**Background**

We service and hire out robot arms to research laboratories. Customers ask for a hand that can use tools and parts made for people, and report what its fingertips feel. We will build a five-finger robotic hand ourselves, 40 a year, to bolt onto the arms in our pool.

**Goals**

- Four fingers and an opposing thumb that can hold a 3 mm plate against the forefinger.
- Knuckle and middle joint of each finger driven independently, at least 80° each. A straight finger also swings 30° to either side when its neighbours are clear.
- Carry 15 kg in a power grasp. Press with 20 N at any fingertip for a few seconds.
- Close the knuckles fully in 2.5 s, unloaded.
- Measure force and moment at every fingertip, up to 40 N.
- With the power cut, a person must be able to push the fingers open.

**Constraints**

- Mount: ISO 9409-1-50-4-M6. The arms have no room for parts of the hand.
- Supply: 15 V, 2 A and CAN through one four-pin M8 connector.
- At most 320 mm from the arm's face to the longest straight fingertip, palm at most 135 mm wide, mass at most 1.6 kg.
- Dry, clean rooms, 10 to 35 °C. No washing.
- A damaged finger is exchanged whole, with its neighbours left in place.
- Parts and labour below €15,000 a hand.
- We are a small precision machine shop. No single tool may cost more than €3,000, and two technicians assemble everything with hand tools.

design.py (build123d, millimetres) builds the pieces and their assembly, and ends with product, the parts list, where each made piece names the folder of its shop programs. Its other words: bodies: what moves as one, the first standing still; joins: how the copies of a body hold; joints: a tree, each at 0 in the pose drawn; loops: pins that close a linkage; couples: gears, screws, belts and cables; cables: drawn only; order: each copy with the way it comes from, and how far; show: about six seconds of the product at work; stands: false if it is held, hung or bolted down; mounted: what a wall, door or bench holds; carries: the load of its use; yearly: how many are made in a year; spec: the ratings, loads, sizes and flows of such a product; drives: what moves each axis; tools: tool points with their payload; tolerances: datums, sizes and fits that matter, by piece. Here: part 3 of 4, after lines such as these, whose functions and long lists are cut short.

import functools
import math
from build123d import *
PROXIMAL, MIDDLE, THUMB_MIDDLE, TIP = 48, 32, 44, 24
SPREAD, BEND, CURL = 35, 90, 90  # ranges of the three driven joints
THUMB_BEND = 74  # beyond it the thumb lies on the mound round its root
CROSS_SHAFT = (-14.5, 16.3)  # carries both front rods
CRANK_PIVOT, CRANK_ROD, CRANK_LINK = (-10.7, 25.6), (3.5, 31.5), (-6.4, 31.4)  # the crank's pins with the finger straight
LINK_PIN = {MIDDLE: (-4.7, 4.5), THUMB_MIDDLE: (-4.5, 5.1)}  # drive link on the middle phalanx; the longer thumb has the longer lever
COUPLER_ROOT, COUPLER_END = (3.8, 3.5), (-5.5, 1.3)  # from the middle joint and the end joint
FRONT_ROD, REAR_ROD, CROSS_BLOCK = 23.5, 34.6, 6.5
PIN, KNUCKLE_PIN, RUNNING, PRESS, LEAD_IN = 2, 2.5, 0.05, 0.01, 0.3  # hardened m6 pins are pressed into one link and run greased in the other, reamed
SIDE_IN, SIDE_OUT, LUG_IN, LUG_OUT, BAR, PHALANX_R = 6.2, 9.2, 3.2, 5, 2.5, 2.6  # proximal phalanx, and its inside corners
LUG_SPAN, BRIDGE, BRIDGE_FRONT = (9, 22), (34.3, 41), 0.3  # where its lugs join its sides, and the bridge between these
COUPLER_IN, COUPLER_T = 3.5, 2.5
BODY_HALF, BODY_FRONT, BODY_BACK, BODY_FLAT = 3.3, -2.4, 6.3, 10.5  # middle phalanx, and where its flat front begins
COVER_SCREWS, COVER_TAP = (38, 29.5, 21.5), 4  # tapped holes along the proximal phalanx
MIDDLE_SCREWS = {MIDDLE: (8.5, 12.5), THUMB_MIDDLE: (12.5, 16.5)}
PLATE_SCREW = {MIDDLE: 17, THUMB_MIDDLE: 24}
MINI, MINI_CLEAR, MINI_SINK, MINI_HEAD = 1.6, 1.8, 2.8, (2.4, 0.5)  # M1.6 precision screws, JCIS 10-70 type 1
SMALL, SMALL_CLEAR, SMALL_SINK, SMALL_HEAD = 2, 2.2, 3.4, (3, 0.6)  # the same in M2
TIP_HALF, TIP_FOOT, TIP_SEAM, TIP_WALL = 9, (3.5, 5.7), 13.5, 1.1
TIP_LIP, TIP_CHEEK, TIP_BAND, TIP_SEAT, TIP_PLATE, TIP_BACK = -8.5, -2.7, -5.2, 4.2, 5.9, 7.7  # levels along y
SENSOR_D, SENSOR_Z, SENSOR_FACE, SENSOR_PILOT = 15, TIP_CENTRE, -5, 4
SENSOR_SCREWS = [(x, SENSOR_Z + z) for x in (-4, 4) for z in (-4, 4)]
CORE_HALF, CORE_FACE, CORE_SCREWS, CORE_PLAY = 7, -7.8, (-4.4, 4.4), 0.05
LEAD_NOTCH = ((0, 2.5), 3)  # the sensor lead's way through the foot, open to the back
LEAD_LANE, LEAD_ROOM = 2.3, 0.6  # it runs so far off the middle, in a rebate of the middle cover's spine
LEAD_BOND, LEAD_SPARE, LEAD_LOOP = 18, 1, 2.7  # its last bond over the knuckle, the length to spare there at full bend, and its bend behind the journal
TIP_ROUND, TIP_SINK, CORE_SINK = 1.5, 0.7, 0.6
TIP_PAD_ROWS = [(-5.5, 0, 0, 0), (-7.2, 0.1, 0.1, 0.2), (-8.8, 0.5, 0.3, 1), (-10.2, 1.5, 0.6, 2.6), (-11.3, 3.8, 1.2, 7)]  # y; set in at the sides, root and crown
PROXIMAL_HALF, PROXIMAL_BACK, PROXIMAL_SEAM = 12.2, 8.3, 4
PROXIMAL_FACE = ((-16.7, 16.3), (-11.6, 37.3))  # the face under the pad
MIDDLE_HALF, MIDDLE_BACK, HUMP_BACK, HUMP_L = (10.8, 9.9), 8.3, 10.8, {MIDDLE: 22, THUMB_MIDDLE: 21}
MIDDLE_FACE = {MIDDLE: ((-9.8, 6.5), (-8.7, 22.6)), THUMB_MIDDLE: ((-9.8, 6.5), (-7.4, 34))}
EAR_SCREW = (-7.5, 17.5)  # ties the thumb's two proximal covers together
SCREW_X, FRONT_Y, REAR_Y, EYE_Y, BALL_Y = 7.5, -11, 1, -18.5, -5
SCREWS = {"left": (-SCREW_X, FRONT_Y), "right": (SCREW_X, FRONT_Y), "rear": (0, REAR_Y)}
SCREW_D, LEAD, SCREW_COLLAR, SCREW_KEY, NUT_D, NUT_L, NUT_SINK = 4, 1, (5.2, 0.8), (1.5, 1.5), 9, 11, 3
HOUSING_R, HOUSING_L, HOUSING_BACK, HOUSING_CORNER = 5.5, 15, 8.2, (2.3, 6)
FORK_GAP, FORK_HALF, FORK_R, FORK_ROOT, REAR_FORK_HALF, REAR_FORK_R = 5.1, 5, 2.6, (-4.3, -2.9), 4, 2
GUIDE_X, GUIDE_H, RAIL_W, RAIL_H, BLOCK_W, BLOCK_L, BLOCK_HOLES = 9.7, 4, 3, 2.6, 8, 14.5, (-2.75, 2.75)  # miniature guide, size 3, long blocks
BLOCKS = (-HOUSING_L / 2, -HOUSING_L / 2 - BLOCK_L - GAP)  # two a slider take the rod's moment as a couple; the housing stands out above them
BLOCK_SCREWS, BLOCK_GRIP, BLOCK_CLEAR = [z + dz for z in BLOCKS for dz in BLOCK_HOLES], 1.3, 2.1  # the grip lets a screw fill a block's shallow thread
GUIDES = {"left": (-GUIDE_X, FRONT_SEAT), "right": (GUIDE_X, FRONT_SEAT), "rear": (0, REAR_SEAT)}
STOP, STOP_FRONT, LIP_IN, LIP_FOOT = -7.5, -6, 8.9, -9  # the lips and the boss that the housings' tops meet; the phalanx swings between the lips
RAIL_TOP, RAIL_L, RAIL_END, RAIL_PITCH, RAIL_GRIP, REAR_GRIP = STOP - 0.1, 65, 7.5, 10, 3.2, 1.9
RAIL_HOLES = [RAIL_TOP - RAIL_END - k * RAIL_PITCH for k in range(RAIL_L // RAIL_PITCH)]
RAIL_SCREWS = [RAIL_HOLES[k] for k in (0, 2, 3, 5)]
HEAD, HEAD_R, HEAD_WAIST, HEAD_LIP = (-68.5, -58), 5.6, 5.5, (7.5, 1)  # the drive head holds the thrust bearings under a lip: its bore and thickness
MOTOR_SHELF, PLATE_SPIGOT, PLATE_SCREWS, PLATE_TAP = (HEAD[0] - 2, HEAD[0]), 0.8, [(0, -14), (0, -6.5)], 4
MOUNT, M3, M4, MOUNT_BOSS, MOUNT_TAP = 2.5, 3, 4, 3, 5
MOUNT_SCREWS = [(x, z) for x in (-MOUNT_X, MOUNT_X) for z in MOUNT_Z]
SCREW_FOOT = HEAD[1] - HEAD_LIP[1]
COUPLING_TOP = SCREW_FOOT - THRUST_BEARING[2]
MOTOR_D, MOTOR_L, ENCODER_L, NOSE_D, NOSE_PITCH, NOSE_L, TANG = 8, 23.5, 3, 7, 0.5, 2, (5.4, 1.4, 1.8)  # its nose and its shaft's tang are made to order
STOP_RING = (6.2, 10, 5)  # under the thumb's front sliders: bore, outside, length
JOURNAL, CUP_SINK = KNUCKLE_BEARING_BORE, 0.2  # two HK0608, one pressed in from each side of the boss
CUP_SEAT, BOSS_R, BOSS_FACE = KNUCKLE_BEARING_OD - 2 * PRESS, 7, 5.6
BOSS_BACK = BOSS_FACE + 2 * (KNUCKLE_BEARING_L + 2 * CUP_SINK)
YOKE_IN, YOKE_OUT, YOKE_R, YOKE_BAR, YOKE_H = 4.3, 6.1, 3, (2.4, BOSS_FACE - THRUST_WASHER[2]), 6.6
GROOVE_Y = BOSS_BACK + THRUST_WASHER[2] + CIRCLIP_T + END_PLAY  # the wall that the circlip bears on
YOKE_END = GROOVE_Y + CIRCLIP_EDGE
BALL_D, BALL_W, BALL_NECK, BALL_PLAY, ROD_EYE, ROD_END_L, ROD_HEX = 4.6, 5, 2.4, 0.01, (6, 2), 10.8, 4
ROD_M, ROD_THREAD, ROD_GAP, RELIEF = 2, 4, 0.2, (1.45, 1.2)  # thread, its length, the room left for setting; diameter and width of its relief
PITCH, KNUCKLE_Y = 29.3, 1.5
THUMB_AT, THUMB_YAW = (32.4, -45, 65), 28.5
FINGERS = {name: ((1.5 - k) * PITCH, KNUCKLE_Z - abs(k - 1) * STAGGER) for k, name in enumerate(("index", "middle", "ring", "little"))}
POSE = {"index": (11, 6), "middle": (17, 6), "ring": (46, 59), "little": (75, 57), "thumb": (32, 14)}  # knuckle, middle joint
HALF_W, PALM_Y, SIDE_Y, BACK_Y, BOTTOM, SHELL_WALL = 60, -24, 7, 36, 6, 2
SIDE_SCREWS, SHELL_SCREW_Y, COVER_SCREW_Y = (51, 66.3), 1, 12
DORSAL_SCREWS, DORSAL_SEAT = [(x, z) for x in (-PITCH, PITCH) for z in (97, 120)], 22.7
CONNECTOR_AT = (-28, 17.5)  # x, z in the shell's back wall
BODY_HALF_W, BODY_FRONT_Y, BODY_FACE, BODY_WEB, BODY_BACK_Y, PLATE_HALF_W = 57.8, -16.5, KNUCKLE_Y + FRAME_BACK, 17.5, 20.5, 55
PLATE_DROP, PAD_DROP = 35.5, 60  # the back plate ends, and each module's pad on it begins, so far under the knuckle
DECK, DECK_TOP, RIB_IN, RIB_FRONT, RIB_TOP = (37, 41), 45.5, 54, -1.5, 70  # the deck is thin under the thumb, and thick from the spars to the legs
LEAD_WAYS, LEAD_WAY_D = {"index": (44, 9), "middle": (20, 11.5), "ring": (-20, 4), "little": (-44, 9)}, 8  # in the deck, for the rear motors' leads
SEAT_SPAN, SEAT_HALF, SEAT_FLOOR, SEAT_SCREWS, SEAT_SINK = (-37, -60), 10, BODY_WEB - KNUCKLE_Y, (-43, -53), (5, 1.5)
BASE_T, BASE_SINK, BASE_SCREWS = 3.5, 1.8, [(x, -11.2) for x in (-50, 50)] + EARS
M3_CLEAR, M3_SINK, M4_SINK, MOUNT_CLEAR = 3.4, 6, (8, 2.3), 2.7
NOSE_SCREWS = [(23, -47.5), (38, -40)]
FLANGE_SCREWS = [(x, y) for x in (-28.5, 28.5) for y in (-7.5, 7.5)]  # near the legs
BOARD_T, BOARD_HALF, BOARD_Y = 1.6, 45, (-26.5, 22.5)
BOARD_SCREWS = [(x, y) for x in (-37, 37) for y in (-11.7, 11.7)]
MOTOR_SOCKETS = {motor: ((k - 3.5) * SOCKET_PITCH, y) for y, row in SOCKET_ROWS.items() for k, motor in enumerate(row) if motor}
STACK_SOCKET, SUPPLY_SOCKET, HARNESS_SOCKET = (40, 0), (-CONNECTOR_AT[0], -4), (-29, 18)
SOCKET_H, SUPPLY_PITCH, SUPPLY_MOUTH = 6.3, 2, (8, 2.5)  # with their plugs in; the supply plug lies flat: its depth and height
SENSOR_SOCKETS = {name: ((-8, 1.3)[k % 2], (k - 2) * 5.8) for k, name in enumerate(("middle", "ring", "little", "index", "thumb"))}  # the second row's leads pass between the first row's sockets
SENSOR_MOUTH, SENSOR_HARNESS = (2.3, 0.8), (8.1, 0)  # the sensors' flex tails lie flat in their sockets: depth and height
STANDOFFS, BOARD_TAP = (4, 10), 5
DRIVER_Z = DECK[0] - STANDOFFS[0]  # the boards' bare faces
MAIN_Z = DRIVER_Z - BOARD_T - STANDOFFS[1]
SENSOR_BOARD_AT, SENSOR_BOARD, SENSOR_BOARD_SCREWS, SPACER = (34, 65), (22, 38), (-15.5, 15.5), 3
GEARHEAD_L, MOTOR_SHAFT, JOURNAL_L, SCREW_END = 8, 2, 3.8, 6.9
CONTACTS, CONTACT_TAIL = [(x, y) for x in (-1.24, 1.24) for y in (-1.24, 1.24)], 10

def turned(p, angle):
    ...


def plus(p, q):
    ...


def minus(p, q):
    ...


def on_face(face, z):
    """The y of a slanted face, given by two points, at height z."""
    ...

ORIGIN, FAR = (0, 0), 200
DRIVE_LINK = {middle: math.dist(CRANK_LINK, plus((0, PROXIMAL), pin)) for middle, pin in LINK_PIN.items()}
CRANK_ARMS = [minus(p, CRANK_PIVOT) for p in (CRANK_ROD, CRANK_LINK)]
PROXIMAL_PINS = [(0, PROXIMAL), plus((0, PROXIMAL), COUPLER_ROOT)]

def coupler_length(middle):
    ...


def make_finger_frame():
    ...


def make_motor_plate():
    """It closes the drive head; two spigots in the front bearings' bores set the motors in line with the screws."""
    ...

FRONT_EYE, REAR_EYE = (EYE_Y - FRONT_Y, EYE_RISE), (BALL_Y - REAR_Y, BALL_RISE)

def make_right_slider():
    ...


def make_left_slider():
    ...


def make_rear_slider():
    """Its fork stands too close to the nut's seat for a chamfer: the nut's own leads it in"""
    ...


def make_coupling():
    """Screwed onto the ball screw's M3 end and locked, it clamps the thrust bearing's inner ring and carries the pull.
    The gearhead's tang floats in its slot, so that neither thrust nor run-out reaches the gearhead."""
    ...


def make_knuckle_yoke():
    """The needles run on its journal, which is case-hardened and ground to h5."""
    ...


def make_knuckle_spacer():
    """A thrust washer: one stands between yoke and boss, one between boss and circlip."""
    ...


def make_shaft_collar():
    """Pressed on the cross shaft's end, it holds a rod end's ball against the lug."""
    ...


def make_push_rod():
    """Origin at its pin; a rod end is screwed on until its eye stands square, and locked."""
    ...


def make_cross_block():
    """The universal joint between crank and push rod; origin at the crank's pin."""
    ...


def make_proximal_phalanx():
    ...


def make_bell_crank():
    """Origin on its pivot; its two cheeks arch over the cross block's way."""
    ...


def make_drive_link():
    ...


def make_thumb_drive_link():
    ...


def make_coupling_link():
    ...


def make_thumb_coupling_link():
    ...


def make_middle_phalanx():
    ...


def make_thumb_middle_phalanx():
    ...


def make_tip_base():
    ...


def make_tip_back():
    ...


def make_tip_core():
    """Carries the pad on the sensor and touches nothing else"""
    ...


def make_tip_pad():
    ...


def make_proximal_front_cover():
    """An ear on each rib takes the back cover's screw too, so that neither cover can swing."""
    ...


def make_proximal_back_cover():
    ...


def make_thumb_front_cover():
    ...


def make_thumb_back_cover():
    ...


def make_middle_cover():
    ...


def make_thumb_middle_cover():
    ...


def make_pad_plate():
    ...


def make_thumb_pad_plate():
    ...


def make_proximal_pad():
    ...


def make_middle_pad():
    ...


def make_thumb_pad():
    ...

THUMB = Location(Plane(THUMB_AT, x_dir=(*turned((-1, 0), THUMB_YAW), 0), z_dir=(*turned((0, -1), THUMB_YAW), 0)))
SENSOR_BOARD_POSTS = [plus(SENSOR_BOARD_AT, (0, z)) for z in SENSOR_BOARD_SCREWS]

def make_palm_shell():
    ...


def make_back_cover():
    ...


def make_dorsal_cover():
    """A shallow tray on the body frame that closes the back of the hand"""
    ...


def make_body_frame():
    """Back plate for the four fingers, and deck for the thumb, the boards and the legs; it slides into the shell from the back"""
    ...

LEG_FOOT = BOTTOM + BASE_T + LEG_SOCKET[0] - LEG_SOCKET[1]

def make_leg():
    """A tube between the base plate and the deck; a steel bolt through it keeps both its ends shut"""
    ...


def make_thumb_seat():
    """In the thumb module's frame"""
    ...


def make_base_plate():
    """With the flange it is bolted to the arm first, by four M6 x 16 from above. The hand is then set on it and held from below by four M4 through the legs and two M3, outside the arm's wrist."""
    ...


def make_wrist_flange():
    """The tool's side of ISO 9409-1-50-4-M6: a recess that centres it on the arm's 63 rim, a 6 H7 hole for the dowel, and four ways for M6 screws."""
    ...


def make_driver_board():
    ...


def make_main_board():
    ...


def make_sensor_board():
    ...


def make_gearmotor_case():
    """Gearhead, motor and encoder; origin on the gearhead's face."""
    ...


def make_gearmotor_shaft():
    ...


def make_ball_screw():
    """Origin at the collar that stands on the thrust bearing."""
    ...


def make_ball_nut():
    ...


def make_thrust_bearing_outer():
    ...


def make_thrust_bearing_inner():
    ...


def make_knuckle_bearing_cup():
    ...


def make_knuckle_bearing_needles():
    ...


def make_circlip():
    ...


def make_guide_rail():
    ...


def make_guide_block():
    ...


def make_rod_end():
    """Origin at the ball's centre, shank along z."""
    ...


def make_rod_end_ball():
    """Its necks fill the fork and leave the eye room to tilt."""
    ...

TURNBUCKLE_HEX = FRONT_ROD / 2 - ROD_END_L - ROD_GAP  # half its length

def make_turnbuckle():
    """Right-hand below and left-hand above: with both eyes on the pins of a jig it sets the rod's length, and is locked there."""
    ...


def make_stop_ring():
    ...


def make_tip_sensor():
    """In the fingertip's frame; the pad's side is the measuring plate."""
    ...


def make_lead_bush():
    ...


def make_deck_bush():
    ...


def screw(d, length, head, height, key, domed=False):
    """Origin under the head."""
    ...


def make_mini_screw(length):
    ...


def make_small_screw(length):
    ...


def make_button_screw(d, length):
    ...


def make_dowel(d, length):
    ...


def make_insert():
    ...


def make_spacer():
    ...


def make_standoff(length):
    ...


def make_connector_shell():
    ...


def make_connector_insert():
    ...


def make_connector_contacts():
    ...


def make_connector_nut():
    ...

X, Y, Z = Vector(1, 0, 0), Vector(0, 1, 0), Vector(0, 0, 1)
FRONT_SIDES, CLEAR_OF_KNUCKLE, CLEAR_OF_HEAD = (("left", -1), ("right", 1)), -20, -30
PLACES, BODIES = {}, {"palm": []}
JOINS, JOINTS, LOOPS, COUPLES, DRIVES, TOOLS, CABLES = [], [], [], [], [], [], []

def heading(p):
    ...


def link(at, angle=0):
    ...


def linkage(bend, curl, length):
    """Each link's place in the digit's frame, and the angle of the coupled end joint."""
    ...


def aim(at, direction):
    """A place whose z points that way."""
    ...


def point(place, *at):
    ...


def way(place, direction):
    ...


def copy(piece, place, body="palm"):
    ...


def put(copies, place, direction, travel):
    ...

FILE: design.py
class Digit:
    """One finger module: its copies, joints and steps of assembly."""

    def __init__(self, name, base):
        self.name, self.base, self.thumb = name, base, name == "thumb"
        self.length, self.most_bend = (THUMB_MIDDLE, THUMB_BEND) if self.thumb else (MIDDLE, BEND)
        self.bend, self.curl = POSE[name]
        local, self.end = linkage(self.bend, self.curl, self.length)
        self.at = {"frame": base} | {k: base * place for k, place in local.items()}
        self.steps, self.motors, self.copies = [], {}, {}
        self.tops = {side: local[f"{side} slider"].position.Z for side in SCREWS}
        self.drives()
        self.knuckle()
        self.links()
        self.fingertip()
        self.covers()
        self.axes()

    def body(self, on):
        return "palm" if on == "frame" else f"{self.name} {on}"

    def add(self, piece, on, place=Location()):
        name = copy(piece, self.at[on] * place, self.body(on))
        self.copies[name] = on
        return name

    def put(self, copies, on, direction, travel=30):
        self.steps.append(put(copies, self.at[on], direction, travel))

    def slide(self, piece, on, *moves):
        self.steps.append({"put": [piece], "path": [way(self.at[on], move) for move in moves]})

    def run_slider(self, side, top, on_slider=False):
        """For the last step that slider is run to this height; if the piece goes onto it, the rest stands off instead."""
        by, riders = top - self.tops[side], (f"{side} slider", "push rod" if side == "rear" else f"{side} rod")
        moved = [name for name, on in self.copies.items() if (on in riders) != on_slider and name not in self.steps[-1]["put"]]
        self.steps[-1]["aside"] = {name: way(self.base, Z * (-by if on_slider else by)) for name in moved}

    def screws(self, piece, on, spots, direction, travel=12):
        self.put([self.add(piece, on, aim(spot, direction)) for spot in spots], on, direction, travel)

    def pin(self, d, length, on, spot, into, side=1, end=None):
        """A dowel across the finger, pressed in from that side until it is flush, with a shim in the fork."""
        pin = self.add(f"Pin {d}x{length}", on, aim((length / 2 * side if end is None else end, *spot), -X * side))
        JOINS.extend([pin, piece, "press"] for piece in into)
        self.put(pin, on, X * side)
        return pin

    def guide(self, side):
        """The rail comes from below with one block, and the second is run on off its transport rail; the slider is screwed to both above the drive head."""
        slider, axis, (x, seat) = f"{side} slider", SCREWS[side], GUIDES[side]
        offset, lift = x - axis[0], max(CLEAR_OF_HEAD - self.tops[side], 0)
        upper, lower = (Pos(offset, seat - axis[1], z) for z in BLOCKS)
        self.put([self.add("Guide rail", "frame", Pos(x, seat, 0)), self.add("Guide block", slider, upper)], "frame", -Z, 70)
        piece, grip = ("Rail screw", REAR_GRIP) if side == "rear" else ("Mini screw", RAIL_GRIP)
        self.screws(piece, "frame", [(x, seat + grip, z) for z in RAIL_SCREWS], Y, 20)
        self.put(self.add("Guide block", slider, lower), "frame", -Z, 70)
        self.sliders[side] = self.add(f"{side.capitalize()} slider", slider)
        self.slide(self.sliders[side], slider, *[Z * lift] * (lift > 0), -Y * 40)
        self.screws("Block screw", slider, [(offset, HOUSING_BACK - BLOCK_GRIP, z) for z in BLOCK_SCREWS], -Y, 40)
        if lift:
            self.run_slider(side, CLEAR_OF_HEAD, on_slider=True)
        if self.thumb and side != "rear":
            ring = self.add("Stop ring", slider, Pos(0, 0, -HOUSING_L))
            JOINS.append([ring, self.sliders[side], "glue"])
            self.slide(ring, slider, -Z * 2, -Y * 30)

    def drives(self):
        self.frame = self.add("Finger frame", "frame")
        self.steps.append({"put": [self.frame]})
        self.sliders, self.ball_screws = {}, {}
        for side in ("rear", "left", "right"):
            screw, slider = f"{side} screw", f"{side} slider"
            self.guide(side)
            bearing = [self.add("Thrust bearing outer", "frame", Pos(*SCREWS[side], COUPLING_TOP)), self.add("Thrust bearing inner", screw, Pos(0, 0, COUPLING_TOP))]
            JOINS.append([bearing[0], self.frame, "glue"])
            self.put(bearing, "frame", -Z, 15)
            self.put(self.add("Coupling", screw, Pos(0, 0, COUPLING_TOP)), screw, -Z, 15)
            self.ball_screws[side] = [self.add("Ball screw", screw, Pos(0, 0, SCREW_FOOT)), self.add("Ball nut", slider, Pos(0, 0, -NUT_SINK))]
            JOINS.append([self.ball_screws[side][1], self.sliders[side], "glue"])
            self.put(self.ball_screws[side], screw, Z, 75)
        self.put(self.add("Motor plate", "frame"), "frame", -Z, 10)
        self.screws("Side screw", "frame", [(*spot, MOTOR_SHELF[0]) for spot in PLATE_SCREWS], -Z)
        for side, axis in SCREWS.items():
            self.motors[side] = [self.add("Gearmotor", "frame", Pos(*axis, MOTOR_SHELF[0])), self.add("Gearmotor shaft", f"{side} screw", Pos(0, 0, MOTOR_SHELF[0]))]
            self.put(self.motors[side], "frame", -Z, 15)

    def knuckle_row(self, face, side):
        parts = [self.add(f"Knuckle bearing {part}", "frame", aim(Y * face - side * CUP_SINK, -side)) for part in ("outer", "inner")]
        JOINS.append([parts[0], self.frame, "press"])
        self.put(parts, "frame", side, 45)

    def rear_slider_down(self):
        if self.tops["rear"] > CLEAR_OF_KNUCKLE:
            self.run_slider("rear", CLEAR_OF_KNUCKLE)

    def lower_rod_end(self, rod, slider, eye, length, side=1):
        """Its ball is captive in the slider's fork."""
        self.put([self.add("Rod end", rod), self.add("Rod end ball", f"{slider} slider", Pos(0, *eye))], rod, Z, 12)
        self.pin(PIN, length, f"{slider} slider", eye, [self.sliders[slider]], side)

    def knuckle(self):
        self.knuckle_row(BOSS_BACK, Y)
        self.knuckle_row(BOSS_FACE, -Y)
        self.rear_slider_down()
        self.put(self.add("Knuckle spacer", "yoke", aim(Y * YOKE_BAR[1], Y)), "yoke", -Y, 45)
        self.rear_slider_down()
        self.put(self.add("Knuckle yoke", "yoke"), "yoke", -Y, 55)
        self.rear_slider_down()
        self.put(self.add("Knuckle spacer", "yoke", aim(Y * BOSS_BACK, Y)), "yoke", Y, 10)
        self.put(self.add("Circlip", "yoke", link((GROOVE_Y, 0), 90)), "yoke", Y, 10)
        self.lower_rod_end("push rod", "rear", REAR_EYE, 2 * REAR_FORK_HALF)
        if self.tops["rear"] > CLEAR_OF_KNUCKLE:
            self.run_slider("rear", STOP, on_slider=True)
        self.put(self.add("Push rod", "push rod", Pos(0, 0, REAR_ROD - CROSS_BLOCK)), "push rod", Z)
        block = self.add("Cross block", "cross block")
        self.put(block, "cross block", Z)
        pin = self.add("Pin 2x5", "cross block", aim((0, -2.5, -CROSS_BLOCK), Y))
        JOINS.append([pin, block, "press"])
        self.put(pin, "cross block", -Y)
        for side, s in FRONT_SIDES:
            self.lower_rod_end(f"{side} rod", side, FRONT_EYE, 2 * FORK_HALF, s)

    def links(self):
        kind = "Thumb " if self.thumb else ""
        crank = self.add("Bell crank", "crank")
        self.put(crank, "cross block", Z)
        self.pin(PIN, 6, "crank", CRANK_ARMS[0], [crank])
        self.put(self.add(f"{kind}drive link".capitalize(), "drive link"), "drive link", Z)
        self.pin(PIN, 6, "crank", CRANK_ARMS[1], [crank])
        self.proximal = self.add("Proximal phalanx", "proximal")
        self.put(self.proximal, "proximal", Z, 60)
        for s in (1, -1):
            self.pin(KNUCKLE_PIN, 5, "proximal", ORIGIN, [self.proximal], s, s * SIDE_OUT)
        self.pin(PIN, 2 * LUG_OUT, "proximal", CRANK_PIVOT, [self.proximal])
        for side, s in FRONT_SIDES:
            rod = f"{side} rod"
            self.put(self.add("Turnbuckle", rod, Pos(0, 0, FRONT_ROD / 2)), rod, Z, 8)
            self.put([self.add("Left-hand rod end", rod, link((0, FRONT_ROD), 180)), self.add("Left-hand rod end ball", "proximal", Pos(s * SCREW_X, *CROSS_SHAFT))], rod, Z, 8)
        self.middle = self.add(f"{kind}middle phalanx".capitalize(), "middle")
        self.put(self.middle, "proximal", Z)
        self.pin(PIN, 18, "proximal", PROXIMAL_PINS[0], [self.proximal])
        self.pin(PIN, 6, "middle", LINK_PIN[self.length], [self.middle])
        couplers = [self.add(f"{kind}coupling link".capitalize(), "coupling links", Pos(s * (COUPLER_IN + COUPLER_T / 2), 0, 0)) for s in (1, -1)]
        self.put(couplers, "coupling links", Y)
        self.pin(PIN, 18, "proximal", PROXIMAL_PINS[1], [self.proximal])
        self.tip_base = self.add("Tip base", "tip")
        self.put(self.tip_base, "tip", Z)
        self.pin(PIN, 6, "tip", ORIGIN, [self.tip_base])
        self.pin(PIN, 12, "coupling links", (0, coupler_length(self.length)), couplers)

    def fingertip(self):
        self.put(self.add("Tip sensor", "tip"), "tip", -Y)
        bush = self.add("Lead bush", "tip", Pos(*LEAD_NOTCH[0]))
        JOINS.append([bush, self.tip_base, "glue"])
        self.put(bush, "tip", Y, 10)
        self.put(self.add("Tip back", "tip"), "tip", Y)
        self.screws("Mini screw", "tip", [(x, TIP_BACK - TIP_SINK, z) for x, z in SENSOR_SCREWS], Y)
        core = self.add("Tip core", "tip")
        self.put(core, "tip", -Y, 8)
        self.screws("Mini screw", "tip", [(x, CORE_FACE + CORE_SINK, SENSOR_Z) for x in CORE_SCREWS], -Y, 8)
        self.tip_pad = self.add("Tip pad", "tip")
        JOINS.append([self.tip_pad, core, "glue"])
        self.put(self.tip_pad, "tip", -Y, 10)

    def pad(self, piece, on, face, seat):
        pad = self.add(piece, on, link((on_face(face, 0), 0), heading(minus(face[1], face[0]))))
        JOINS.append([pad, seat, "glue"])
        self.put(pad, on, -Y, 4)
        return pad

    def cross_shaft(self):
        """It pushes out the short slave pin that has held the rods while the front cover went on."""
        shaft = self.pin(PIN, 24, "proximal", CROSS_SHAFT, [self.proximal])
        for _, s in FRONT_SIDES:
            collar = self.add("Shaft collar", "proximal", aim((s * (SCREW_X + BALL_W / 2), *CROSS_SHAFT), X * s))
            JOINS.append([collar, shaft, "press"])
            self.put(collar, "proximal", X * s, 8)

    def covers(self):
        kind, length = "Thumb " if self.thumb else "", self.length
        front = self.add(f"{kind or 'Proximal '}front cover", "proximal")
        moves = [Z * 4, -Y * 25] if self.thumb else [Z * 11 - Y * 25] + [-Y * 30] * (self.name == "little")
        self.slide(front, "proximal", *moves)
        self.cross_shaft()
        self.put(self.add(f"{kind}middle cover".capitalize(), "middle"), "middle", Y)
        self.screws("Mini screw", "middle", [(0, MIDDLE_BACK - 0.5, z) for z in MIDDLE_SCREWS[length]], Y)
        plate = self.add(f"{kind}pad plate".capitalize(), "middle")
        self.put(plate, "middle", -Y, 8)
        self.screws("Mini screw", "middle", [(0, BODY_FRONT - 2, PLATE_SCREW[length])], -Y)
        self.pad("Thumb pad" if self.thumb else "Middle pad", "middle", MIDDLE_FACE[length], plate)
        self.slide(self.add(f"{kind or 'Proximal '}back cover", "proximal"), "proximal", Y * 5, Y * 25 + Z * 18)
        for s in (1, -1):
            self.screws("Mini screw", "proximal", [(s * (PROXIMAL_HALF - 0.7), 0, z) for z in (COVER_SCREWS[0], COVER_SCREWS[1 if self.thumb else 2])], X * s)
            if self.thumb:
                self.screws("Tapping screw", "proximal", [(s * (PROXIMAL_HALF - 0.7), *EAR_SCREW)], X * s)
        self.grip = self.pad("Proximal pad", "proximal", PROXIMAL_FACE, front)

    def joint(self, name, kind, on, moves, axis, at=(0, 0, 0), **more):
        JOINTS.append({"name": f"{self.name} {name}", "type": kind, "on": self.body(on), "moves": self.body(moves), "at": point(self.at[moves], *at), "axis": way(self.at[moves], axis), **more})

    def loop(self, a, b, at, **more):
        LOOPS.append({"between": [self.body(a), self.body(b)], "at": point(self.at[a], *at), "axis": way(self.base, X), **more})

    def axes(self):
        name = self.name
        # The ranges are those of one digit alone. The controller narrows them: the spread as the digit bends or curls (to 19 degrees half
        # curled, 15 at a bend of 45 to 60, 10 at 75 and none at 90), and from 9 degrees on when a neighbour stands still; bend and curl where a
        # pad meets the palm
        straight = {f"{name} bend": -self.bend, f"{name} curl": -self.curl}
        self.joint("spread", "hinge", "frame", "yoke", Y, range=[-SPREAD, SPREAD], after=straight)
        self.joint("bend", "hinge", "yoke", "proximal", X, range=[-self.bend, self.most_bend - self.bend])
        self.joint("curl", "hinge", "proximal", "middle", X, range=[-self.curl, CURL - self.curl])
        self.joint("end", "hinge", "middle", "tip", X, range=[math.floor(-self.end), math.ceil(linkage(0, CURL, self.length)[1] - self.end)])
        self.joint("crank", "hinge", "proximal", "crank", X)
        self.joint("drive link", "hinge", "crank", "drive link", X)
        self.joint("coupling links", "hinge", "proximal", "coupling links", X)
        self.joint("cross block", "hinge", "crank", "cross block", X)
        self.joint("push rod", "hinge", "cross block", "push rod", Y, (0, 0, REAR_ROD - CROSS_BLOCK))
        self.loop("drive link", "middle", (0, 0, DRIVE_LINK[self.length]))
        self.loop("tip", "coupling links", (0, *COUPLER_END))
        self.loop("push rod", "rear slider", (0, 0, 0), type="ball")
        for side in SCREWS:
            slider, (screw, nut) = f"{side} slider", self.ball_screws[side]
            lowest = HEAD[1] + HOUSING_L + STOP_RING[2] * (self.thumb and side != "rear")
            self.joint(slider, "slide", "frame", slider, Z, range=[round(z - self.tops[side], 2) for z in (lowest, STOP)])
            self.joint(f"{side} screw", "hinge", "frame", f"{side} screw", Z, (0, 0, SCREW_FOOT))
            COUPLES.append({"follows": f"{name} {side} screw", "drive": f"{name} {slider}", "ratio": -360 / LEAD, "between": [screw, nut], "unit": True})
            if side != "rear":
                self.joint(f"{side} rod", "ball", slider, f"{side} rod", Z, range=[-40, 40])
                self.loop(f"{side} rod", "proximal", (0, 0, FRONT_ROD), type="ball")
        for axis, side, partner, rated, peak, speed in RATINGS:
            DRIVES.append({"joint": f"{name} {axis}", "by": self.motors[side], "rated": rated, "peak": peak, "speed": speed, "with": f"{name} {partner}", "brake": False})
        TOOLS.append({"on": self.tip_pad, "at": point(self.at["tip"], 0, TIP_PAD_ROWS[-1][0], SENSOR_Z), "payload_kg": 2})


# A motor gives 0.63 mN m rated; on the full 15 V it stalls at 1.56 mN m and runs free at 14,600 rpm. Through 16:1 (81 %) and
# the 1 mm lead (90 %) that is 46 N, 115 N and 15 mm/s at a slider. Spread and bend have levers of 2 x 7.5 and 2 x 17.3 mm with the
# finger stretched. That of the middle joint is 16.7 mm stretched and 13 in the mean, and over 10 up to 75 degrees of curl; its entry
# takes 12.5. It falls to 6.2 in a tight hook, where the pad's own lever is short too.
# The 20 N at a fingertip is a peak for seconds. Without friction a finger stalls at 31 N stretched, 26 N in a pinch and 20 N at the least,
# the thumb at 26, 21 and 19.6 N, and both hold 40 % of that for good.
# Static ratings, from the catalogues: a thrust bearing's 225 N is twice the stall. Three stalled drives put 750 N on the knuckle's front
# row, rated 1730 N; 20 N sideways on a bent finger puts 270 N on it and 100 MPa in the journal. A guide block bears 575 N and 0.9 N m of
# roll; a stalled drive takes 0.2 to 0.4 of that without spread and 0.5 at 16 degrees. At 35 degrees it would take 1.1, so the controller
# keeps each rod's sideways push under 40 N, which is 0.67.
# Both front motors work spread and bend together; each axis names one of them
# Axis, motor, the axis that it shares, N m rated and peak, degrees a second
RATINGS = [("spread", "left", "bend", 0.69, 1.7, 53), ("bend", "right", "spread", 1.59, 3.9, 50), ("curl", "rear", "bend", 0.57, 1.43, 68)]
# The drives are homed at a quarter of their rated current, with the housings on their upper stops; the finger then leans back 14 degrees, and is free there.
HAND = Location()
DIGITS = {name: Digit(name, Pos(x, KNUCKLE_Y, z)) for name, (x, z) in FINGERS.items()} | {"thumb": Digit("thumb", THUMB)}


def screws(piece, spots, direction, travel=20, place=HAND):
    return put([copy(piece, place * aim(spot, direction)) for spot in spots], place, direction, travel)


def hanging(z):
    """The place of a board whose parts look toward the wrist."""
    return Location((0, 0, z), (0, 180, 0))


def palm_steps():
    """Every digit is built aside, whole. The thumb is threaded into the empty shell, the frame slides in under it from the back, and the fingers come from above."""
    steps = [{"group": name, "steps": digit.steps} for name, digit in DIGITS.items()]
    shell, inserts = copy("Palm shell", HAND), [copy("Insert", aim((*spot, BOTTOM + BASE_T), -Z)) for spot in NOSE_SCREWS]
    JOINS.extend([insert, shell, "press"] for insert in inserts)  # knurled, and melted in with a hot tip
    under_deck = THUMB_AT[2] - DECK[0]
    frame = [{"put": [copy("Body frame", HAND)]}, put(copy("Thumb seat", THUMB), HAND, Z, 10), screws("Button screw M2.5x8", [(0, under_deck - SEAT_SINK[1], z) for z in SEAT_SCREWS], Y, 20, THUMB)]
    steps += [{"group": "frame", "steps": frame}, {"put": [shell]}, put(inserts, HAND, -Z, 15)]
    (y, z), angle, moves = THUMB_WAY
    steps.append({"put": ["@thumb"], "turn": {"at": point(THUMB, 0, y, z), "axis": way(THUMB, X), "angle": angle}, "path": [way(THUMB, Vector(0, *move)) for move in moves]})
    steps.append({"put": ["@frame"], "path": [[0, 0, -1.2], [0, 100, 0]]})
    for s in (1, -1):
        steps.append(screws("Side screw", [(s * (HALF_W - 0.8), SHELL_SCREW_Y, z) for z in SIDE_SCREWS], X * s))
    steps.append(screws("Button screw M2.5x16", [(x, under_deck - SEAT_SINK[1], z) for x, z in MOUNT_SCREWS], Y, 55, THUMB))
    for name, (x, z) in FINGERS.items():
        steps += [put(f"@{name}", HAND, Z, 150), screws("Button screw M2.5x6", [(x + dx, BODY_BACK_Y - SEAT_SINK[1], z + dz) for dx, dz in MOUNT_SCREWS], Y)]
    return steps


def closing_steps():
    """Each board is plugged up through the open wrist as soon as it is in; then come the base and the covers."""
    socket = aim((CONNECTOR_AT[0], BACK_Y - SHELL_WALL, CONNECTOR_AT[1]), Y)
    connector = [copy(f"Connector {part}", socket) for part in ("shell", "insert", "contacts")]
    JOINS.extend([*pair, "press"] for pair in zip(connector, connector[1:]))  # it is sold as one piece
    bushes = [copy("Deck bush", Pos(*spot, 0)) for spot in LEAD_WAYS.values()]
    JOINS.extend([bush, "Body frame-1", "glue"] for bush in bushes)
    steps = [put(bushes, HAND, -Z, 45), {"put": connector, "path": [[0, -20, 0], [0, 0, -40]]}, put(copy("Connector nut", socket), HAND, Y, 15)]
    for board, z, length in zip(("Driver board", "Main board"), (DRIVER_Z, MAIN_Z), STANDOFFS):
        steps += [screws(f"Standoff {length}", [(*spot, z + length) for spot in BOARD_SCREWS], -Z, 45), put(copy(board, hanging(z)), HAND, -Z, 40)]
    steps.append(screws("Button screw M2.5x6", [(*spot, MAIN_Z - BOARD_T) for spot in BOARD_SCREWS], -Z))
    plate, legs = copy("Base plate", HAND), [copy("Leg", Pos(*spot, LEG_FOOT)) for spot in BASE_SCREWS]
    JOINS.extend([leg, plate, "glue"] for leg in legs)
    base = [{"put": [plate]}, put(legs, HAND, Z, 10), put(copy("Wrist flange", HAND), HAND, -Z, 10), screws("Button screw M3x6", [(*spot, BOTTOM + BASE_T - BASE_SINK) for spot in FLANGE_SCREWS], Z)]
    steps += [{"group": "base", "steps": base}, put("@base", HAND, -Z, 45), screws("Button screw M4x35", [(*spot, BOTTOM + M4_SINK[1]) for spot in BASE_SCREWS], -Z, 45),
              screws("Button screw M3x8", [(*spot, BOTTOM + BASE_SINK) for spot in NOSE_SCREWS], -Z)]
    steps += [screws("Spacer", [(x, BODY_BACK_Y, z) for x, z in SENSOR_BOARD_POSTS], Y, 30), put(copy("Sensor board", SENSOR_BOARD_PLACE), HAND, Y, 30),
              screws("Button screw M2.5x8", [(x, BODY_BACK_Y + SPACER + BOARD_T, z) for x, z in SENSOR_BOARD_POSTS], Y), put(copy("Back cover", HAND), HAND, Y, 60)]
    for s in (1, -1):
        steps.append(screws("Side screw", [(s * (HALF_W - 0.8), COVER_SCREW_Y, z) for z in SIDE_SCREWS], X * s))
    return steps + [put(copy("Dorsal cover", HAND), HAND, Y, 40), screws("Side screw", [(x, DORSAL_SEAT, z) for x, z in DORSAL_SCREWS], Y)]


THUMB_WAY = (-100, -25), -28, [(4, -44), (10, -10), (0, -30), (-20, -100)]  # out of the shell, in its own (y, z): it swings about this point by this angle, and makes these moves
SENSOR_BOARD_PLACE = Location((SENSOR_BOARD_AT[0], BODY_BACK_Y + SPACER, SENSOR_BOARD_AT[1]), (-90, 0, 0))
ORDER = palm_steps() + closing_steps()


# ---------------------------------------------------------------- cables
def cable(d, finish, start, points, end):
    """A run through points (body, place) or (body, place, direction), with its directions at both ends."""
    spots = [Vector(*p[1]) for p in points]
    ways = [((b - a).normalized() + (c - b).normalized()).normalized() for a, b, c in zip(spots, spots[1:], spots[2:])]
    CABLES.append({"d": d, "finish": finish, "through": [[body, point(HAND, *at), way(HAND, Vector(given[0] if given else to))] for (body, at, *given), to in zip(points, [start, *ways, end])]})


def in_palm(*points):
    return [("palm", tuple(p)) for p in points]


def plug(socket, board):
    """Where a lead leaves a plug of a hanging board."""
    return Vector(point(hanging(board), *socket, BOARD_T + SOCKET_H))


def u_turn(a, b):
    """The points of a half circle that hangs from a and ends in b, level with it."""
    return [("palm", tuple(a), -Z), ("palm", tuple((a + b) / 2 - Z * (b - a).length / 2), (b - a).normalized()), ("palm", tuple(b), Z)]


def motor_lead(name, side):
    """A flat lead 4 wide: from the encoder's side, past the deck or through one of its holes, and round the driver board's edge."""
    digit, end = DIGITS[name], plug(MOTOR_SOCKETS[name, side], DRIVER_Z)
    encoder = Vector(point(digit.base, *SCREWS[side], MOTOR_SHELF[0] - MOTOR_L - ENCODER_L / 2))
    out, detour = MOTOR_WAYS.get((name, side), (-Z if digit.thumb else Y if side == "rear" else -Y, None))
    start = encoder + out * (MOTOR_D / 2 - 0.3)
    drop = start + out * 4 - Z * 5
    edge = Vector(end.X, BOARD_Y[end.Y > 0] + math.copysign(2, end.Y), end.Z)
    if detour:
        run = detour
    elif side == "rear":
        run = [drop] * (drop.Z > DECK[1] + 15)
    else:
        run = [drop] + [(drop.X, drop.Y, DECK[1] + 11)] * (drop.Z > DECK[1] + 20)
    points = in_palm(start, *run)
    if end.Y > 0 and not digit.thumb:
        (x, y), gap = LEAD_WAYS[name], (DECK[0] + DRIVER_Z) / 2
        points += [("palm", (x, y, z), -Z) for z in (DECK_TOP - 2, DECK[0] + 1)] + [("palm", (x, y + 3, gap), Y), ("palm", (edge.X, edge.Y - 3, gap), Y)]
    cable(0.6, "grey plastic", out, points + [("palm", (edge.X, edge.Y, DRIVER_Z - 1), -Z), *u_turn(edge, end)], Z)


def bow(x, a, b, slack):
    """The crown of a bow, toward the finger's back, that holds so much slack between two points (y, z)."""
    return (x, (a[0] + b[0]) / 2 + math.sqrt(3 / 8 * math.dist(a, b) * slack), (a[1] + b[1]) / 2, -Z)


def sensor_lead(name):
    """A flex 1.5 wide. It is bonded to the back of each link and wraps each hub; a bow behind every joint holds what that takes up to the end of its range.
    From the proximal phalanx it runs loose through the yoke's journal, so that the spread only twists it, and round a loop to the back plate."""
    digit = DIGITS[name]

    def along(on, *spots):
        return [(digit.body(on), point(digit.at[on], *spot[:3]), *[way(digit.at[on], to) for to in spot[3:]]) for spot in spots]

    def wrap(x, z, r, angle):
        return [(x, *plus((0, z), turned((r, 0), a)), Vector(0, *turned((0, -1), a))) for a in range(int(angle), 0, -30)]

    hub, x, length, lug, side = 2.6, LEAD_LANE, digit.length, (LUG_IN + LUG_OUT) / 2, (SIDE_IN + SIDE_OUT) / 2
    end, curl = (math.radians(most - now) for most, now in ((linkage(0, CURL, length)[1], digit.end), (CURL, digit.curl)))
    (y, z), back, bridge = COUPLER_ROOT, BODY_BACK + 0.25, BAR + 0.25
    root, mouth = (2, 4.5), (YOKE_BAR[0] - 1.2, 0.6)
    knuckle = math.dist(turned(root, digit.most_bend), mouth) - math.dist(turned(root, digit.bend), mouth) + LEAD_SPARE
    points = along("tip", (*LEAD_NOTCH[0], SENSOR_Z - SENSOR_D / 2), (*LEAD_NOTCH[0], TIP_FOOT[0], -Z))
    points += along("middle", *wrap(0, length, hub, digit.end), bow(0.4, (hub, length), (4.2, length - 7.5), hub * end), (x, 5.2, length - 10), (x, back, MIDDLE_SCREWS[length][1] + 2, -Z), (x, back, z + 2.5, -Z),
                    (x, y + 2.2, z + 1.7), (x, y, z + 1.6, -Y), (x, y - 1.5, z, -Z), (x, hub, 0.6, -Z))
    points += along("proximal", *wrap(x, PROXIMAL, hub, digit.curl - 10), bow(x, (hub, PROXIMAL), (bridge, PROXIMAL - 10), hub * curl), (x, bridge, PROXIMAL - 11, -Z), (SIDE_IN - 1, bridge, BRIDGE[0]),
                    (side, bridge, BRIDGE[0] - 5, -Z), (side, bridge, LUG_SPAN[1] + 2, -Z), (lug, bridge, LEAD_BOND, -Z), bow(lug - 0.6, (bridge, LEAD_BOND), root, knuckle), (2, *root))
    points += along("yoke", (0.3, *mouth), (0, YOKE_BAR[0] + 0.4, 0, Y))
    points += along("frame", (0, YOKE_END - 0.4, 0, Y), (0, YOKE_END + LEAD_LOOP, -LEAD_LOOP, -Z), (0, YOKE_END + LEAD_LOOP, -8, -Z), (0, BODY_BACK_Y - KNUCKLE_Y + 0.3, -20, -Z))
    if not digit.thumb:
        points += along("frame", (0, BODY_BACK_Y - KNUCKLE_Y + 0.3, -PLATE_DROP, -Z))
    (sx, sy), (deep, high) = SENSOR_SOCKETS[name], SENSOR_MOUTH
    socket = [("palm", point(SENSOR_BOARD_PLACE, x, sy, BOARD_T + high), X) for x in (-SENSOR_BOARD[0] / 2 - 1, sx - deep)]
    run = [("palm", (x, y, z), *to) for x, y, z, *to in SENSOR_WAYS[name]]
    cable(0.2, "black plastic", way(digit.at["tip"], -Z), points + run + socket, X)


def board_cables():
    upper, lower = plug(STACK_SOCKET, DRIVER_Z), plug(STACK_SOCKET, MAIN_Z)
    beside, r = -BOARD_HALF - 2.5, 2.6
    loop = [(upper.X, upper.Z, -Z), (upper.X - r, upper.Z - r, -X), (beside + r, upper.Z - r, -X), (beside, upper.Z - 2 * r, -Z), (beside, lower.Z, -Z), (beside + r, lower.Z - r, X), (lower.X - r, lower.Z - r, X), (lower.X, lower.Z, Z)]
    cable(0.8, "grey plastic", -Z, [("palm", (x, upper.Y, z), to) for x, z, to in loop], Z)
    start, end = Vector(point(SENSOR_BOARD_PLACE, *SENSOR_HARNESS, BOARD_T + SOCKET_H)), plug(HARNESS_SOCKET, MAIN_Z)
    behind = Vector(end.X, BOARD_Y[1] + 2.5, end.Z)
    cable(0.8, "grey plastic", Y, in_palm(start, start + Vector(-1, 5, -6), (end.X + 4, BACK_Y - 6, DECK[0] + 4), (end.X + 2, behind.Y + 3, DRIVER_Z - 8)) + u_turn(behind, end), Z)
    for k, ((dx, dz), colour) in enumerate(zip(sorted(CONTACTS, reverse=True), ("brown", "blue", "white", "black"))):
        contact = Vector(CONNECTOR_AT[0] - dx, BACK_Y - SHELL_WALL - CONTACT_TAIL, CONNECTOR_AT[1] + dz * math.copysign(1, -dx))
        end = Vector(point(hanging(MAIN_Z), SUPPLY_SOCKET[0] + (1.5 - k) * SUPPLY_PITCH, SUPPLY_SOCKET[1] + SUPPLY_MOUTH[0], BOARD_T + SUPPLY_MOUTH[1]))
        sag = Vector(end.X, (contact.Y + end.Y) / 2, end.Z - 4.5)  # slack for pulling the plug
        cable(1.1, f"{colour} plastic", -Y, [*in_palm(contact), ("palm", tuple(sag), -Y), *in_palm(end)], -Y)

# The middle finger's leads keep 3 or more clear of the thumb's drives, which lie under them: the way each leaves its encoder, and its points
MOTOR_WAYS = {("middle", "left"): (-X, [(-2, -14, 86), (-5, -19, 70), (-3, -21, 50)]),
              ("middle", "right"): (Y, [(25, -1.5, 86), (29.5, -1, 74), (30.5, -2, 58), (30.5, -8, 49), (25, -17, 45), (21, -23, 40)]),
              ("middle", "rear"): (X, [(23, 5, 85), (24, 10.5, 76), (23.5, 11.5, 60)]),
              ("ring", "rear"): (-X, [(-22, 2.5, 65)]),
              **{("thumb", side): (-Z, [(x, 38, 56), (x, 27, 42)]) for side, x in (("left", 5), ("rear", -9), ("right", -17))}}
# The sensor leads' ways: the fingers' are taped to the back plate, under the dorsal cover; the thumb's passes over the deck
TAPED = BODY_BACK_Y + 0.3
SENSOR_WAYS = {"index": [(41, TAPED, 115), (PITCH, TAPED, 108.5), (20.5, TAPED, 99), (19, TAPED, 87, -Z), (17, 22, 65)], "middle": [(14.7, TAPED, 120), (14.7, TAPED, 87, -Z), (16, 23.5, 80)],
               "ring": [(-11, TAPED, 112), (7, TAPED, 97), (11.5, TAPED, 88, -Z), (14.5, 24, 76)], "little": [(-PITCH, TAPED, 106), (-5, TAPED, 99), (7, TAPED, 88, -Z), (11, 26, 81), (14, 27, 69)],
               "thumb": [(25, -12, 47.5), (24, -4, 47.5), (18.5, 6, 47.5), (14, 17, 47.5), (14, 25, 51)]}
for digit_name in DIGITS:
    sensor_lead(digit_name)
    for screw_side in SCREWS:
        motor_lead(digit_name, screw_side)
board_cables()

if __name__ == "__main__":
    finger_frame = make_finger_frame()
    motor_plate = make_motor_plate()
    coupling = make_coupling()
    knuckle_yoke = make_knuckle_yoke()
    knuckle_spacer = make_knuckle_spacer()
    shaft_collar = make_shaft_collar()
    push_rod = make_push_rod()
    cross_block = make_cross_block()
    proximal_phalanx = make_proximal_phalanx()
    left_slider = make_left_slider()
    right_slider = make_right_slider()
    rear_slider = make_rear_slider()
    tip_core = make_tip_core()
    body_frame = make_body_frame()
    leg = make_leg()
    thumb_seat = make_thumb_seat()
    bell_crank = make_bell_crank()
    drive_link_piece = make_drive_link()
    thumb_drive_link = make_thumb_drive_link()
    coupling_link_piece = make_coupling_link()
    thumb_coupling_link = make_thumb_coupling_link()
    middle_phalanx_piece = make_middle_phalanx()
    thumb_middle_phalanx = make_thumb_middle_phalanx()
    tip_base = make_tip_base()
    tip_back = make_tip_back()
    base_plate = make_base_plate()
    wrist_flange = make_wrist_flange()
    proximal_front_cover = make_proximal_front_cover()
    proximal_back_cover = make_proximal_back_cover()
    thumb_front_cover = make_thumb_front_cover()
    thumb_back_cover = make_thumb_back_cover()
    middle_cover_piece = make_middle_cover()
    thumb_middle_cover = make_thumb_middle_cover()
    pad_plate_piece = make_pad_plate()
    thumb_pad_plate = make_thumb_pad_plate()
    palm_shell = make_palm_shell()
    back_cover = make_back_cover()
    dorsal_cover = make_dorsal_cover()
    tip_pad = make_tip_pad()
    proximal_pad = make_proximal_pad()
    middle_pad = make_middle_pad()
    thumb_pad = make_thumb_pad()
    driver_board = make_driver_board()
    main_board = make_main_board()
    sensor_board = make_sensor_board()
    gearmotor = make_gearmotor_case()
    gearmotor_shaft = make_gearmotor_shaft()
    ball_screw = make_ball_screw()
    ball_nut = make_ball_nut()
    thrust_bearing_outer = make_thrust_bearing_outer()
    thrust_bearing_inner = make_thrust_bearing_inner()
    knuckle_bearing_outer = make_knuckle_bearing_cup()
    knuckle_bearing_inner = make_knuckle_bearing_needles()
    guide_rail = make_guide_rail()
    guide_block = make_guide_block()
    rod_end = make_rod_end()
    rod_end_ball = make_rod_end_ball()
    left_hand_rod_end = make_rod_end()
    left_hand_rod_end_ball = make_rod_end_ball()
    turnbuckle = make_turnbuckle()
    stop_ring = make_stop_ring()
    tip_sensor = make_tip_sensor()
    mini_screw = make_mini_screw(5)
    block_screw = make_small_screw(2.5)
    side_screw = make_small_screw(5)
    tapping_screw = make_mini_screw(4)
    rail_screw = make_mini_screw(4)
    circlip = make_circlip()
    insert = make_insert()
    spacer = make_spacer()
    lead_bush = make_lead_bush()
    deck_bush = make_deck_bush()
    standoff_4 = make_standoff(4)
    standoff_10 = make_standoff(10)
    connector_shell = make_connector_shell()
    connector_insert = make_connector_insert()
    connector_contacts = make_connector_contacts()
    connector_nut = make_connector_nut()
    pin_2x5 = make_dowel(2, 5)
    pin_2x10 = make_dowel(2, 10)
    pin_2x6 = make_dowel(2, 6)
    pin_2_5x5 = make_dowel(2.5, 5)
    pin_2x8 = make_dowel(2, 8)
    pin_2x24 = make_dowel(2, 24)
    pin_2x18 = make_dowel(2, 18)
    pin_2x12 = make_dowel(2, 12)
    button_screw_m2_5x6 = make_button_screw(2.5, 6)
    button_screw_m2_5x8 = make_button_screw(2.5, 8)
    button_screw_m2_5x16 = make_button_screw(2.5, 16)
    button_screw_m3x6 = make_button_screw(3, 6)
    button_screw_m3x8 = make_button_screw(3, 8)
    button_screw_m4x35 = make_button_screw(4, 35)
    assembly = Compound(children=[
        *[place * finger_frame for place in PLACES["Finger frame"]],  # Finger frame
        *[place * motor_plate for place in PLACES["Motor plate"]],  # Motor plate
        *[place * coupling for place in PLACES["Coupling"]],  # Coupling
        *[place * knuckle_yoke for place in PLACES["Knuckle yoke"]],  # Knuckle yoke
        *[place * knuckle_spacer for place in PLACES["Knuckle spacer"]],  # Knuckle spacer
        *[place * shaft_collar for place in PLACES["Shaft collar"]],  # Shaft collar
        *[place * push_rod for place in PLACES["Push rod"]],  # Push rod
        *[place * cross_block for place in PLACES["Cross block"]],  # Cross block
        *[place * proximal_phalanx for place in PLACES["Proximal phalanx"]],  # Proximal phalanx
        *[place * left_slider for place in PLACES["Left slider"]],  # Left slider
        *[place * right_slider for place in PLACES["Right slider"]],  # Right slider
        *[place * rear_slider for place in PLACES["Rear slider"]],  # Rear slider
        *[place * tip_core for place in PLACES["Tip core"]],  # Tip core
        *[place * body_frame for place in PLACES["Body frame"]],  # Body frame
        *[place * leg for place in PLACES["Leg"]],  # Leg
        *[place * thumb_seat for place in PLACES["Thumb seat"]],  # Thumb seat
        *[place * bell_crank for place in PLACES["Bell crank"]],  # Bell crank
        *[place * drive_link_piece for place in PLACES["Drive link"]],  # Drive link
        *[place * thumb_drive_link for place in PLACES["Thumb drive link"]],  # Thumb drive link
        *[place * coupling_link_piece for place in PLACES["Coupling link"]],  # Coupling link
        *[place * thumb_coupling_link for place in PLACES["Thumb coupling link"]],  # Thumb coupling link
        *[place * middle_phalanx_piece for place in PLACES["Middle phalanx"]],  # Middle phalanx
        *[place * thumb_middle_phalanx for place in PLACES["Thumb middle phalanx"]],  # Thumb middle phalanx
        *[place * tip_base for place in PLACES["Tip base"]],  # Tip base
        *[place * tip_back for place in PLACES["Tip back"]],  # Tip back
        *[place * base_plate for place in PLACES["Base plate"]],  # Base plate
        *[place * wrist_flange for place in PLACES["Wrist flange"]],  # Wrist flange
        *[place * proximal_front_cover for place in PLACES["Proximal front cover"]],  # Proximal front cover
        *[place * proximal_back_cover for place in PLACES["Proximal back cover"]],  # Proximal back cover
        *[place * thumb_front_cover for place in PLACES["Thumb front cover"]],  # Thumb front cover
        *[place * thumb_back_cover for place in PLACES["Thumb back cover"]],  # Thumb back cover
        *[place * middle_cover_piece for place in PLACES["Middle cover"]],  # Middle cover
        *[place * thumb_middle_cover for place in PLACES["Thumb middle cover"]],  # Thumb middle cover
        *[place * pad_plate_piece for place in PLACES["Pad plate"]],  # Pad plate
        *[place * thumb_pad_plate for place in PLACES["Thumb pad plate"]],  # Thumb pad plate
        *[place * palm_shell for place in PLACES["Palm shell"]],  # Palm shell
        *[place * back_cover for place in PLACES["Back cover"]],  # Back cover
        *[place * dorsal_cover for place in PLACES["Dorsal cover"]],  # Dorsal cover
        *[place * tip_pad for place in PLACES["Tip pad"]],  # Tip pad
        *[place * proximal_pad for place in PLACES["Proximal pad"]],  # Proximal pad
        *[place * middle_pad for place in PLACES["Middle pad"]],  # Middle pad
        *[place * thumb_pad for place in PLACES["Thumb pad"]],  # Thumb pad
        *[place * driver_board for place in PLACES["Driver board"]],  # Driver board
        *[place * main_board for place in PLACES["Main board"]],  # Main board
        *[place * sensor_board for place in PLACES["Sensor board"]],  # Sensor board
        *[place * gearmotor for place in PLACES["Gearmotor"]],  # Gearmotor
        *[place * gearmotor_shaft for place in PLACES["Gearmotor shaft"]],  # Gearmotor shaft
        *[place * ball_screw for place in PLACES["Ball screw"]],  # Ball screw
        *[place * ball_nut for place in PLACES["Ball nut"]],  # Ball nut
        *[place * thrust_bearing_outer for place in PLACES["Thrust bearing outer"]],  # Thrust bearing outer
        *[place * thrust_bearing_inner for place in PLACES["Thrust bearing inner"]],  # Thrust bearing inner
        *[place * knuckle_bearing_outer for place in PLACES["Knuckle bearing outer"]],  # Knuckle bearing outer
        *[place * knuckle_bearing_inner for place in PLACES["Knuckle bearing inner"]],  # Knuckle bearing inner
        *[place * guide_rail for place in PLACES["Guide rail"]],  # Guide rail
        *[place * guide_block for place in PLACES["Guide block"]],  # Guide block
        *[place * rod_end for place in PLACES["Rod end"]],  # Rod end
        *[place * rod_end_ball for place in PLACES["Rod end ball"]],  # Rod end ball
        *[place * left_hand_rod_end for place in PLACES["Left-hand rod end"]],  # Left-hand rod end
        *[place * left_hand_rod_end_ball for place in PLACES["Left-hand rod end ball"]],  # Left-hand rod end ball
        *[place * turnbuckle for place in PLACES["Turnbuckle"]],  # Turnbuckle
        *[place * stop_ring for place in PLACES["Stop ring"]],  # Stop ring
        *[place * tip_sensor for place in PLACES["Tip sensor"]],  # Tip sensor
        *[place * mini_screw for place in PLACES["Mini screw"]],  # Mini screw
        *[place * block_screw for place in PLACES["Block screw"]],  # Block screw
        *[place * side_screw for place in PLACES["Side screw"]],  # Side screw
        *[place * tapping_screw for place in PLACES["Tapping screw"]],  # Tapping screw
        *[place * rail_screw for place in PLACES["Rail screw"]],  # Rail screw
        *[place * circlip for place in PLACES["Circlip"]],  # Circlip
        *[place * insert for place in PLACES["Insert"]],  # Insert
        *[place * spacer for place in PLACES["Spacer"]],  # Spacer
        *[place * lead_bush for place in PLACES["Lead bush"]],  # Lead bush
        *[place * deck_bush for place in PLACES["Deck bush"]],  # Deck bush
        *[place * standoff_4 for place in PLACES["Standoff 4"]],  # Standoff 4
        *[place * standoff_10 for place in PLACES["Standoff 10"]],  # Standoff 10
        *[place * connector_shell for place in PLACES["Connector shell"]],  # Connector shell
        *[place * connector_insert for place in PLACES["Connector insert"]],  # Connector insert
        *[place * connector_contacts for place in PLACES["Connector contacts"]],  # Connector contacts
        *[place * connector_nut for place in PLACES["Connector nut"]],  # Connector nut
        *[place * pin_2x5 for place in PLACES["Pin 2x5"]],  # Pin 2x5
        *[place * pin_2x10 for place in PLACES["Pin 2x10"]],  # Pin 2x10
        *[place * pin_2x6 for place in PLACES["Pin 2x6"]],  # Pin 2x6
        *[place * pin_2_5x5 for place in PLACES["Pin 2.5x5"]],  # Pin 2.5x5
        *[place * pin_2x8 for place in PLACES["Pin 2x8"]],  # Pin 2x8
        *[place * pin_2x24 for place in PLACES["Pin 2x24"]],  # Pin 2x24
        *[place * pin_2x18 for place in PLACES["Pin 2x18"]],  # Pin 2x18
        *[place * pin_2x12 for place in PLACES["Pin 2x12"]],  # Pin 2x12
        *[place * button_screw_m2_5x6 for place in PLACES["Button screw M2.5x6"]],  # Button screw M2.5x6
        *[place * button_screw_m2_5x8 for place in PLACES["Button screw M2.5x8"]],  # Button screw M2.5x8
        *[place * button_screw_m2_5x16 for place in PLACES["Button screw M2.5x16"]],  # Button screw M2.5x16
        *[place * button_screw_m3x6 for place in PLACES["Button screw M3x6"]],  # Button screw M3x6
        *[place * button_screw_m3x8 for place in PLACES["Button screw M3x8"]],  # Button screw M3x8
        *[place * button_screw_m4x35 for place in PLACES["Button screw M4x35"]],  # Button screw M4x35
    ])

STAINLESS, ALUMINIUM, STRONG_ALUMINIUM = "stainless steel 303", "aluminium 6061-T6", "aluminium 7075-T6"
CASE_STEEL, BRONZE, ACETAL = "case-hardening steel 16MnCr5", "phosphor bronze", "acetal (POM)"
MADE = {
    (STAINLESS, "stainless steel"): ["Coupling", "Shaft collar", "Push rod", "Cross block"],
    (CASE_STEEL, "blackened steel"): ["Knuckle yoke"],
    (ACETAL, "black plastic"): ["Knuckle spacer"],
    (BRONZE, "#8f9194 nickel"): ["Drive link", "Thumb drive link"],
    (STRONG_ALUMINIUM, "#8a8c8f anodised aluminium"): ["Finger frame", "Proximal phalanx"],
    (ALUMINIUM, "#8a8c8f anodised aluminium"): ["Motor plate", "Left slider", "Right slider", "Rear slider", "Tip core", "Body frame", "Leg", "Thumb seat"],
    (ALUMINIUM, "#8a8c8f hard anodised aluminium"): ["Bell crank", "Coupling link", "Thumb coupling link", "Middle phalanx", "Thumb middle phalanx"],
    (ALUMINIUM, "#a9aaac hard anodised aluminium"): ["Tip base"],
    (ALUMINIUM, "#a9aaac anodised aluminium"): ["Tip back", "Base plate", "Wrist flange"],
    ("PA12", "#8b8c8f paint"): ["Proximal front cover", "Proximal back cover", "Thumb front cover", "Thumb back cover", "Middle cover", "Thumb middle cover", "Pad plate", "Thumb pad plate"],
    ("PA12", "#d6d6d7 paint"): ["Palm shell"],
    ("PA12", "#4b4c4f paint"): ["Back cover", "Dorsal cover"],
    ("rubber NBR", "#5a5b5e rubber"): ["Tip pad"],
    ("rubber NBR", "#414245 rubber"): ["Proximal pad", "Middle pad", "Thumb pad"],
    ("FR4", "green"): ["Driver board", "Main board", "Sensor board"],
}


def thread(male, d, pitch, a, b):
    return {"male": male, "d": d, "pitch": pitch, "from": list(a), "to": list(b)}


def bought(name, grams, *threads, material="stainless steel", finish="stainless steel"):
    return {"bought": name, "material": material, "finish": finish, "grams": grams} | ({"threads": list(threads)} if threads else {})


def precision_screw(d, pitch, length, grams):
    """A negative pitch: it forms its own thread in plastic."""
    name = f"precision pan head screw M{d} x {length}, JCIS 10-70 type 1" if pitch > 0 else f"thread-forming precision pan head screw {d} x {length}, for plastics"
    return bought(name, grams, thread(True, d, pitch, (0, 0, 0), (0, 0, -length)), material="steel 10.9", finish="blackened steel")


def hardened_pin(d, length):
    return bought(f"hardened dowel pin {d:g} m6 x {length:g}, 58 HRC", round(0.0062 * d * d * length, 2), material="bearing steel 100Cr6, hardened", finish="steel")


GEARMOTOR = "coreless DC gear motor 8 mm, 12 V, 0.13 A stalled, planetary 16:1, with magnetic encoder and 6-way flat lead"
BALL_SCREW, GUIDE = "miniature ball screw 4 x 1 with plain nut, journal 4 with M3 end, hexagon socket 1.5 in its tip", "miniature profile rail, size 3, 65 long, with two long blocks"
ROD_END, LEFT_ROD_END = (f"miniature high-misalignment rod end, steel on steel, M2 {hand}-hand, female, bore 2, 500 N, 32 degrees" for hand in ("right", "left"))
THRUST, KNUCKLE, CONNECTOR = "ball bearing 684ZZ, 4 x 9 x 4", "drawn cup needle bearing HK0608, 6 x 10 x 8", "circular connector M8 A, 4 pins, panel, rear mount, 30 V, 3 A"
HARD = {"material": "bearing steel", "finish": "steel"}
ROD_END_THREAD = thread(False, ROD_M, 0.4, (0, 0, ROD_END_L), (0, 0, ROD_END_L - ROD_THREAD - 0.7))
BOUGHT = {
    "Gearmotor": bought(GEARMOTOR, 7, thread(True, NOSE_D, NOSE_PITCH, (0, 0, 0), (0, 0, NOSE_L))),
    "Gearmotor shaft": bought(GEARMOTOR, 0.3),
    "Ball screw": bought(BALL_SCREW, 4.6, thread(True, M3, 0.5, (0, 0, -JOURNAL_L), (0, 0, -SCREW_END)), **HARD),
    "Ball nut": bought(BALL_SCREW, 3.8, **HARD),
    "Thrust bearing outer": bought(THRUST, 0.7, **HARD),
    "Thrust bearing inner": bought(THRUST, 0.3, **HARD),
    "Knuckle bearing outer": bought(KNUCKLE, 1.16, material="case-hardened sheet steel", finish="steel"),
    "Knuckle bearing inner": bought(KNUCKLE, 0.95, material="bearing steel 100Cr6 needles in a steel cage", finish="steel"),
    "Guide rail": bought(GUIDE, 3.4, *[thread(False, MINI, 0.35, (0, 0, z), (0, -RAIL_H, z)) for z in RAIL_HOLES]),
    "Guide block": bought(GUIDE, 1.6, *[thread(False, SMALL, 0.4, (0, -GUIDE_H, z), (0, -RAIL_H - 0.03, z)) for z in BLOCK_HOLES]),
    "Rod end": bought(ROD_END, 0.8, ROD_END_THREAD, finish="#707275 steel"),
    "Rod end ball": bought(ROD_END, 0.3, **HARD),
    "Left-hand rod end": bought(LEFT_ROD_END, 0.8, ROD_END_THREAD | {"left": True}, finish="#707275 steel"),
    "Left-hand rod end ball": bought(LEFT_ROD_END, 0.3, **HARD),
    "Turnbuckle": bought("turnbuckle M2 x 9.5, right- and left-hand, hexagon 4", 0.32,
                         *[thread(True, ROD_M, 0.4, (0, 0, s * TURNBUCKLE_HEX), (0, 0, s * (TURNBUCKLE_HEX + ROD_THREAD))) | {"left": s > 0} for s in (-1, 1)]),
    "Stop ring": bought("round spacer M6 x 5, bore 6.2, outside 10, aluminium", 0.65, material="aluminium", finish="aluminium"),
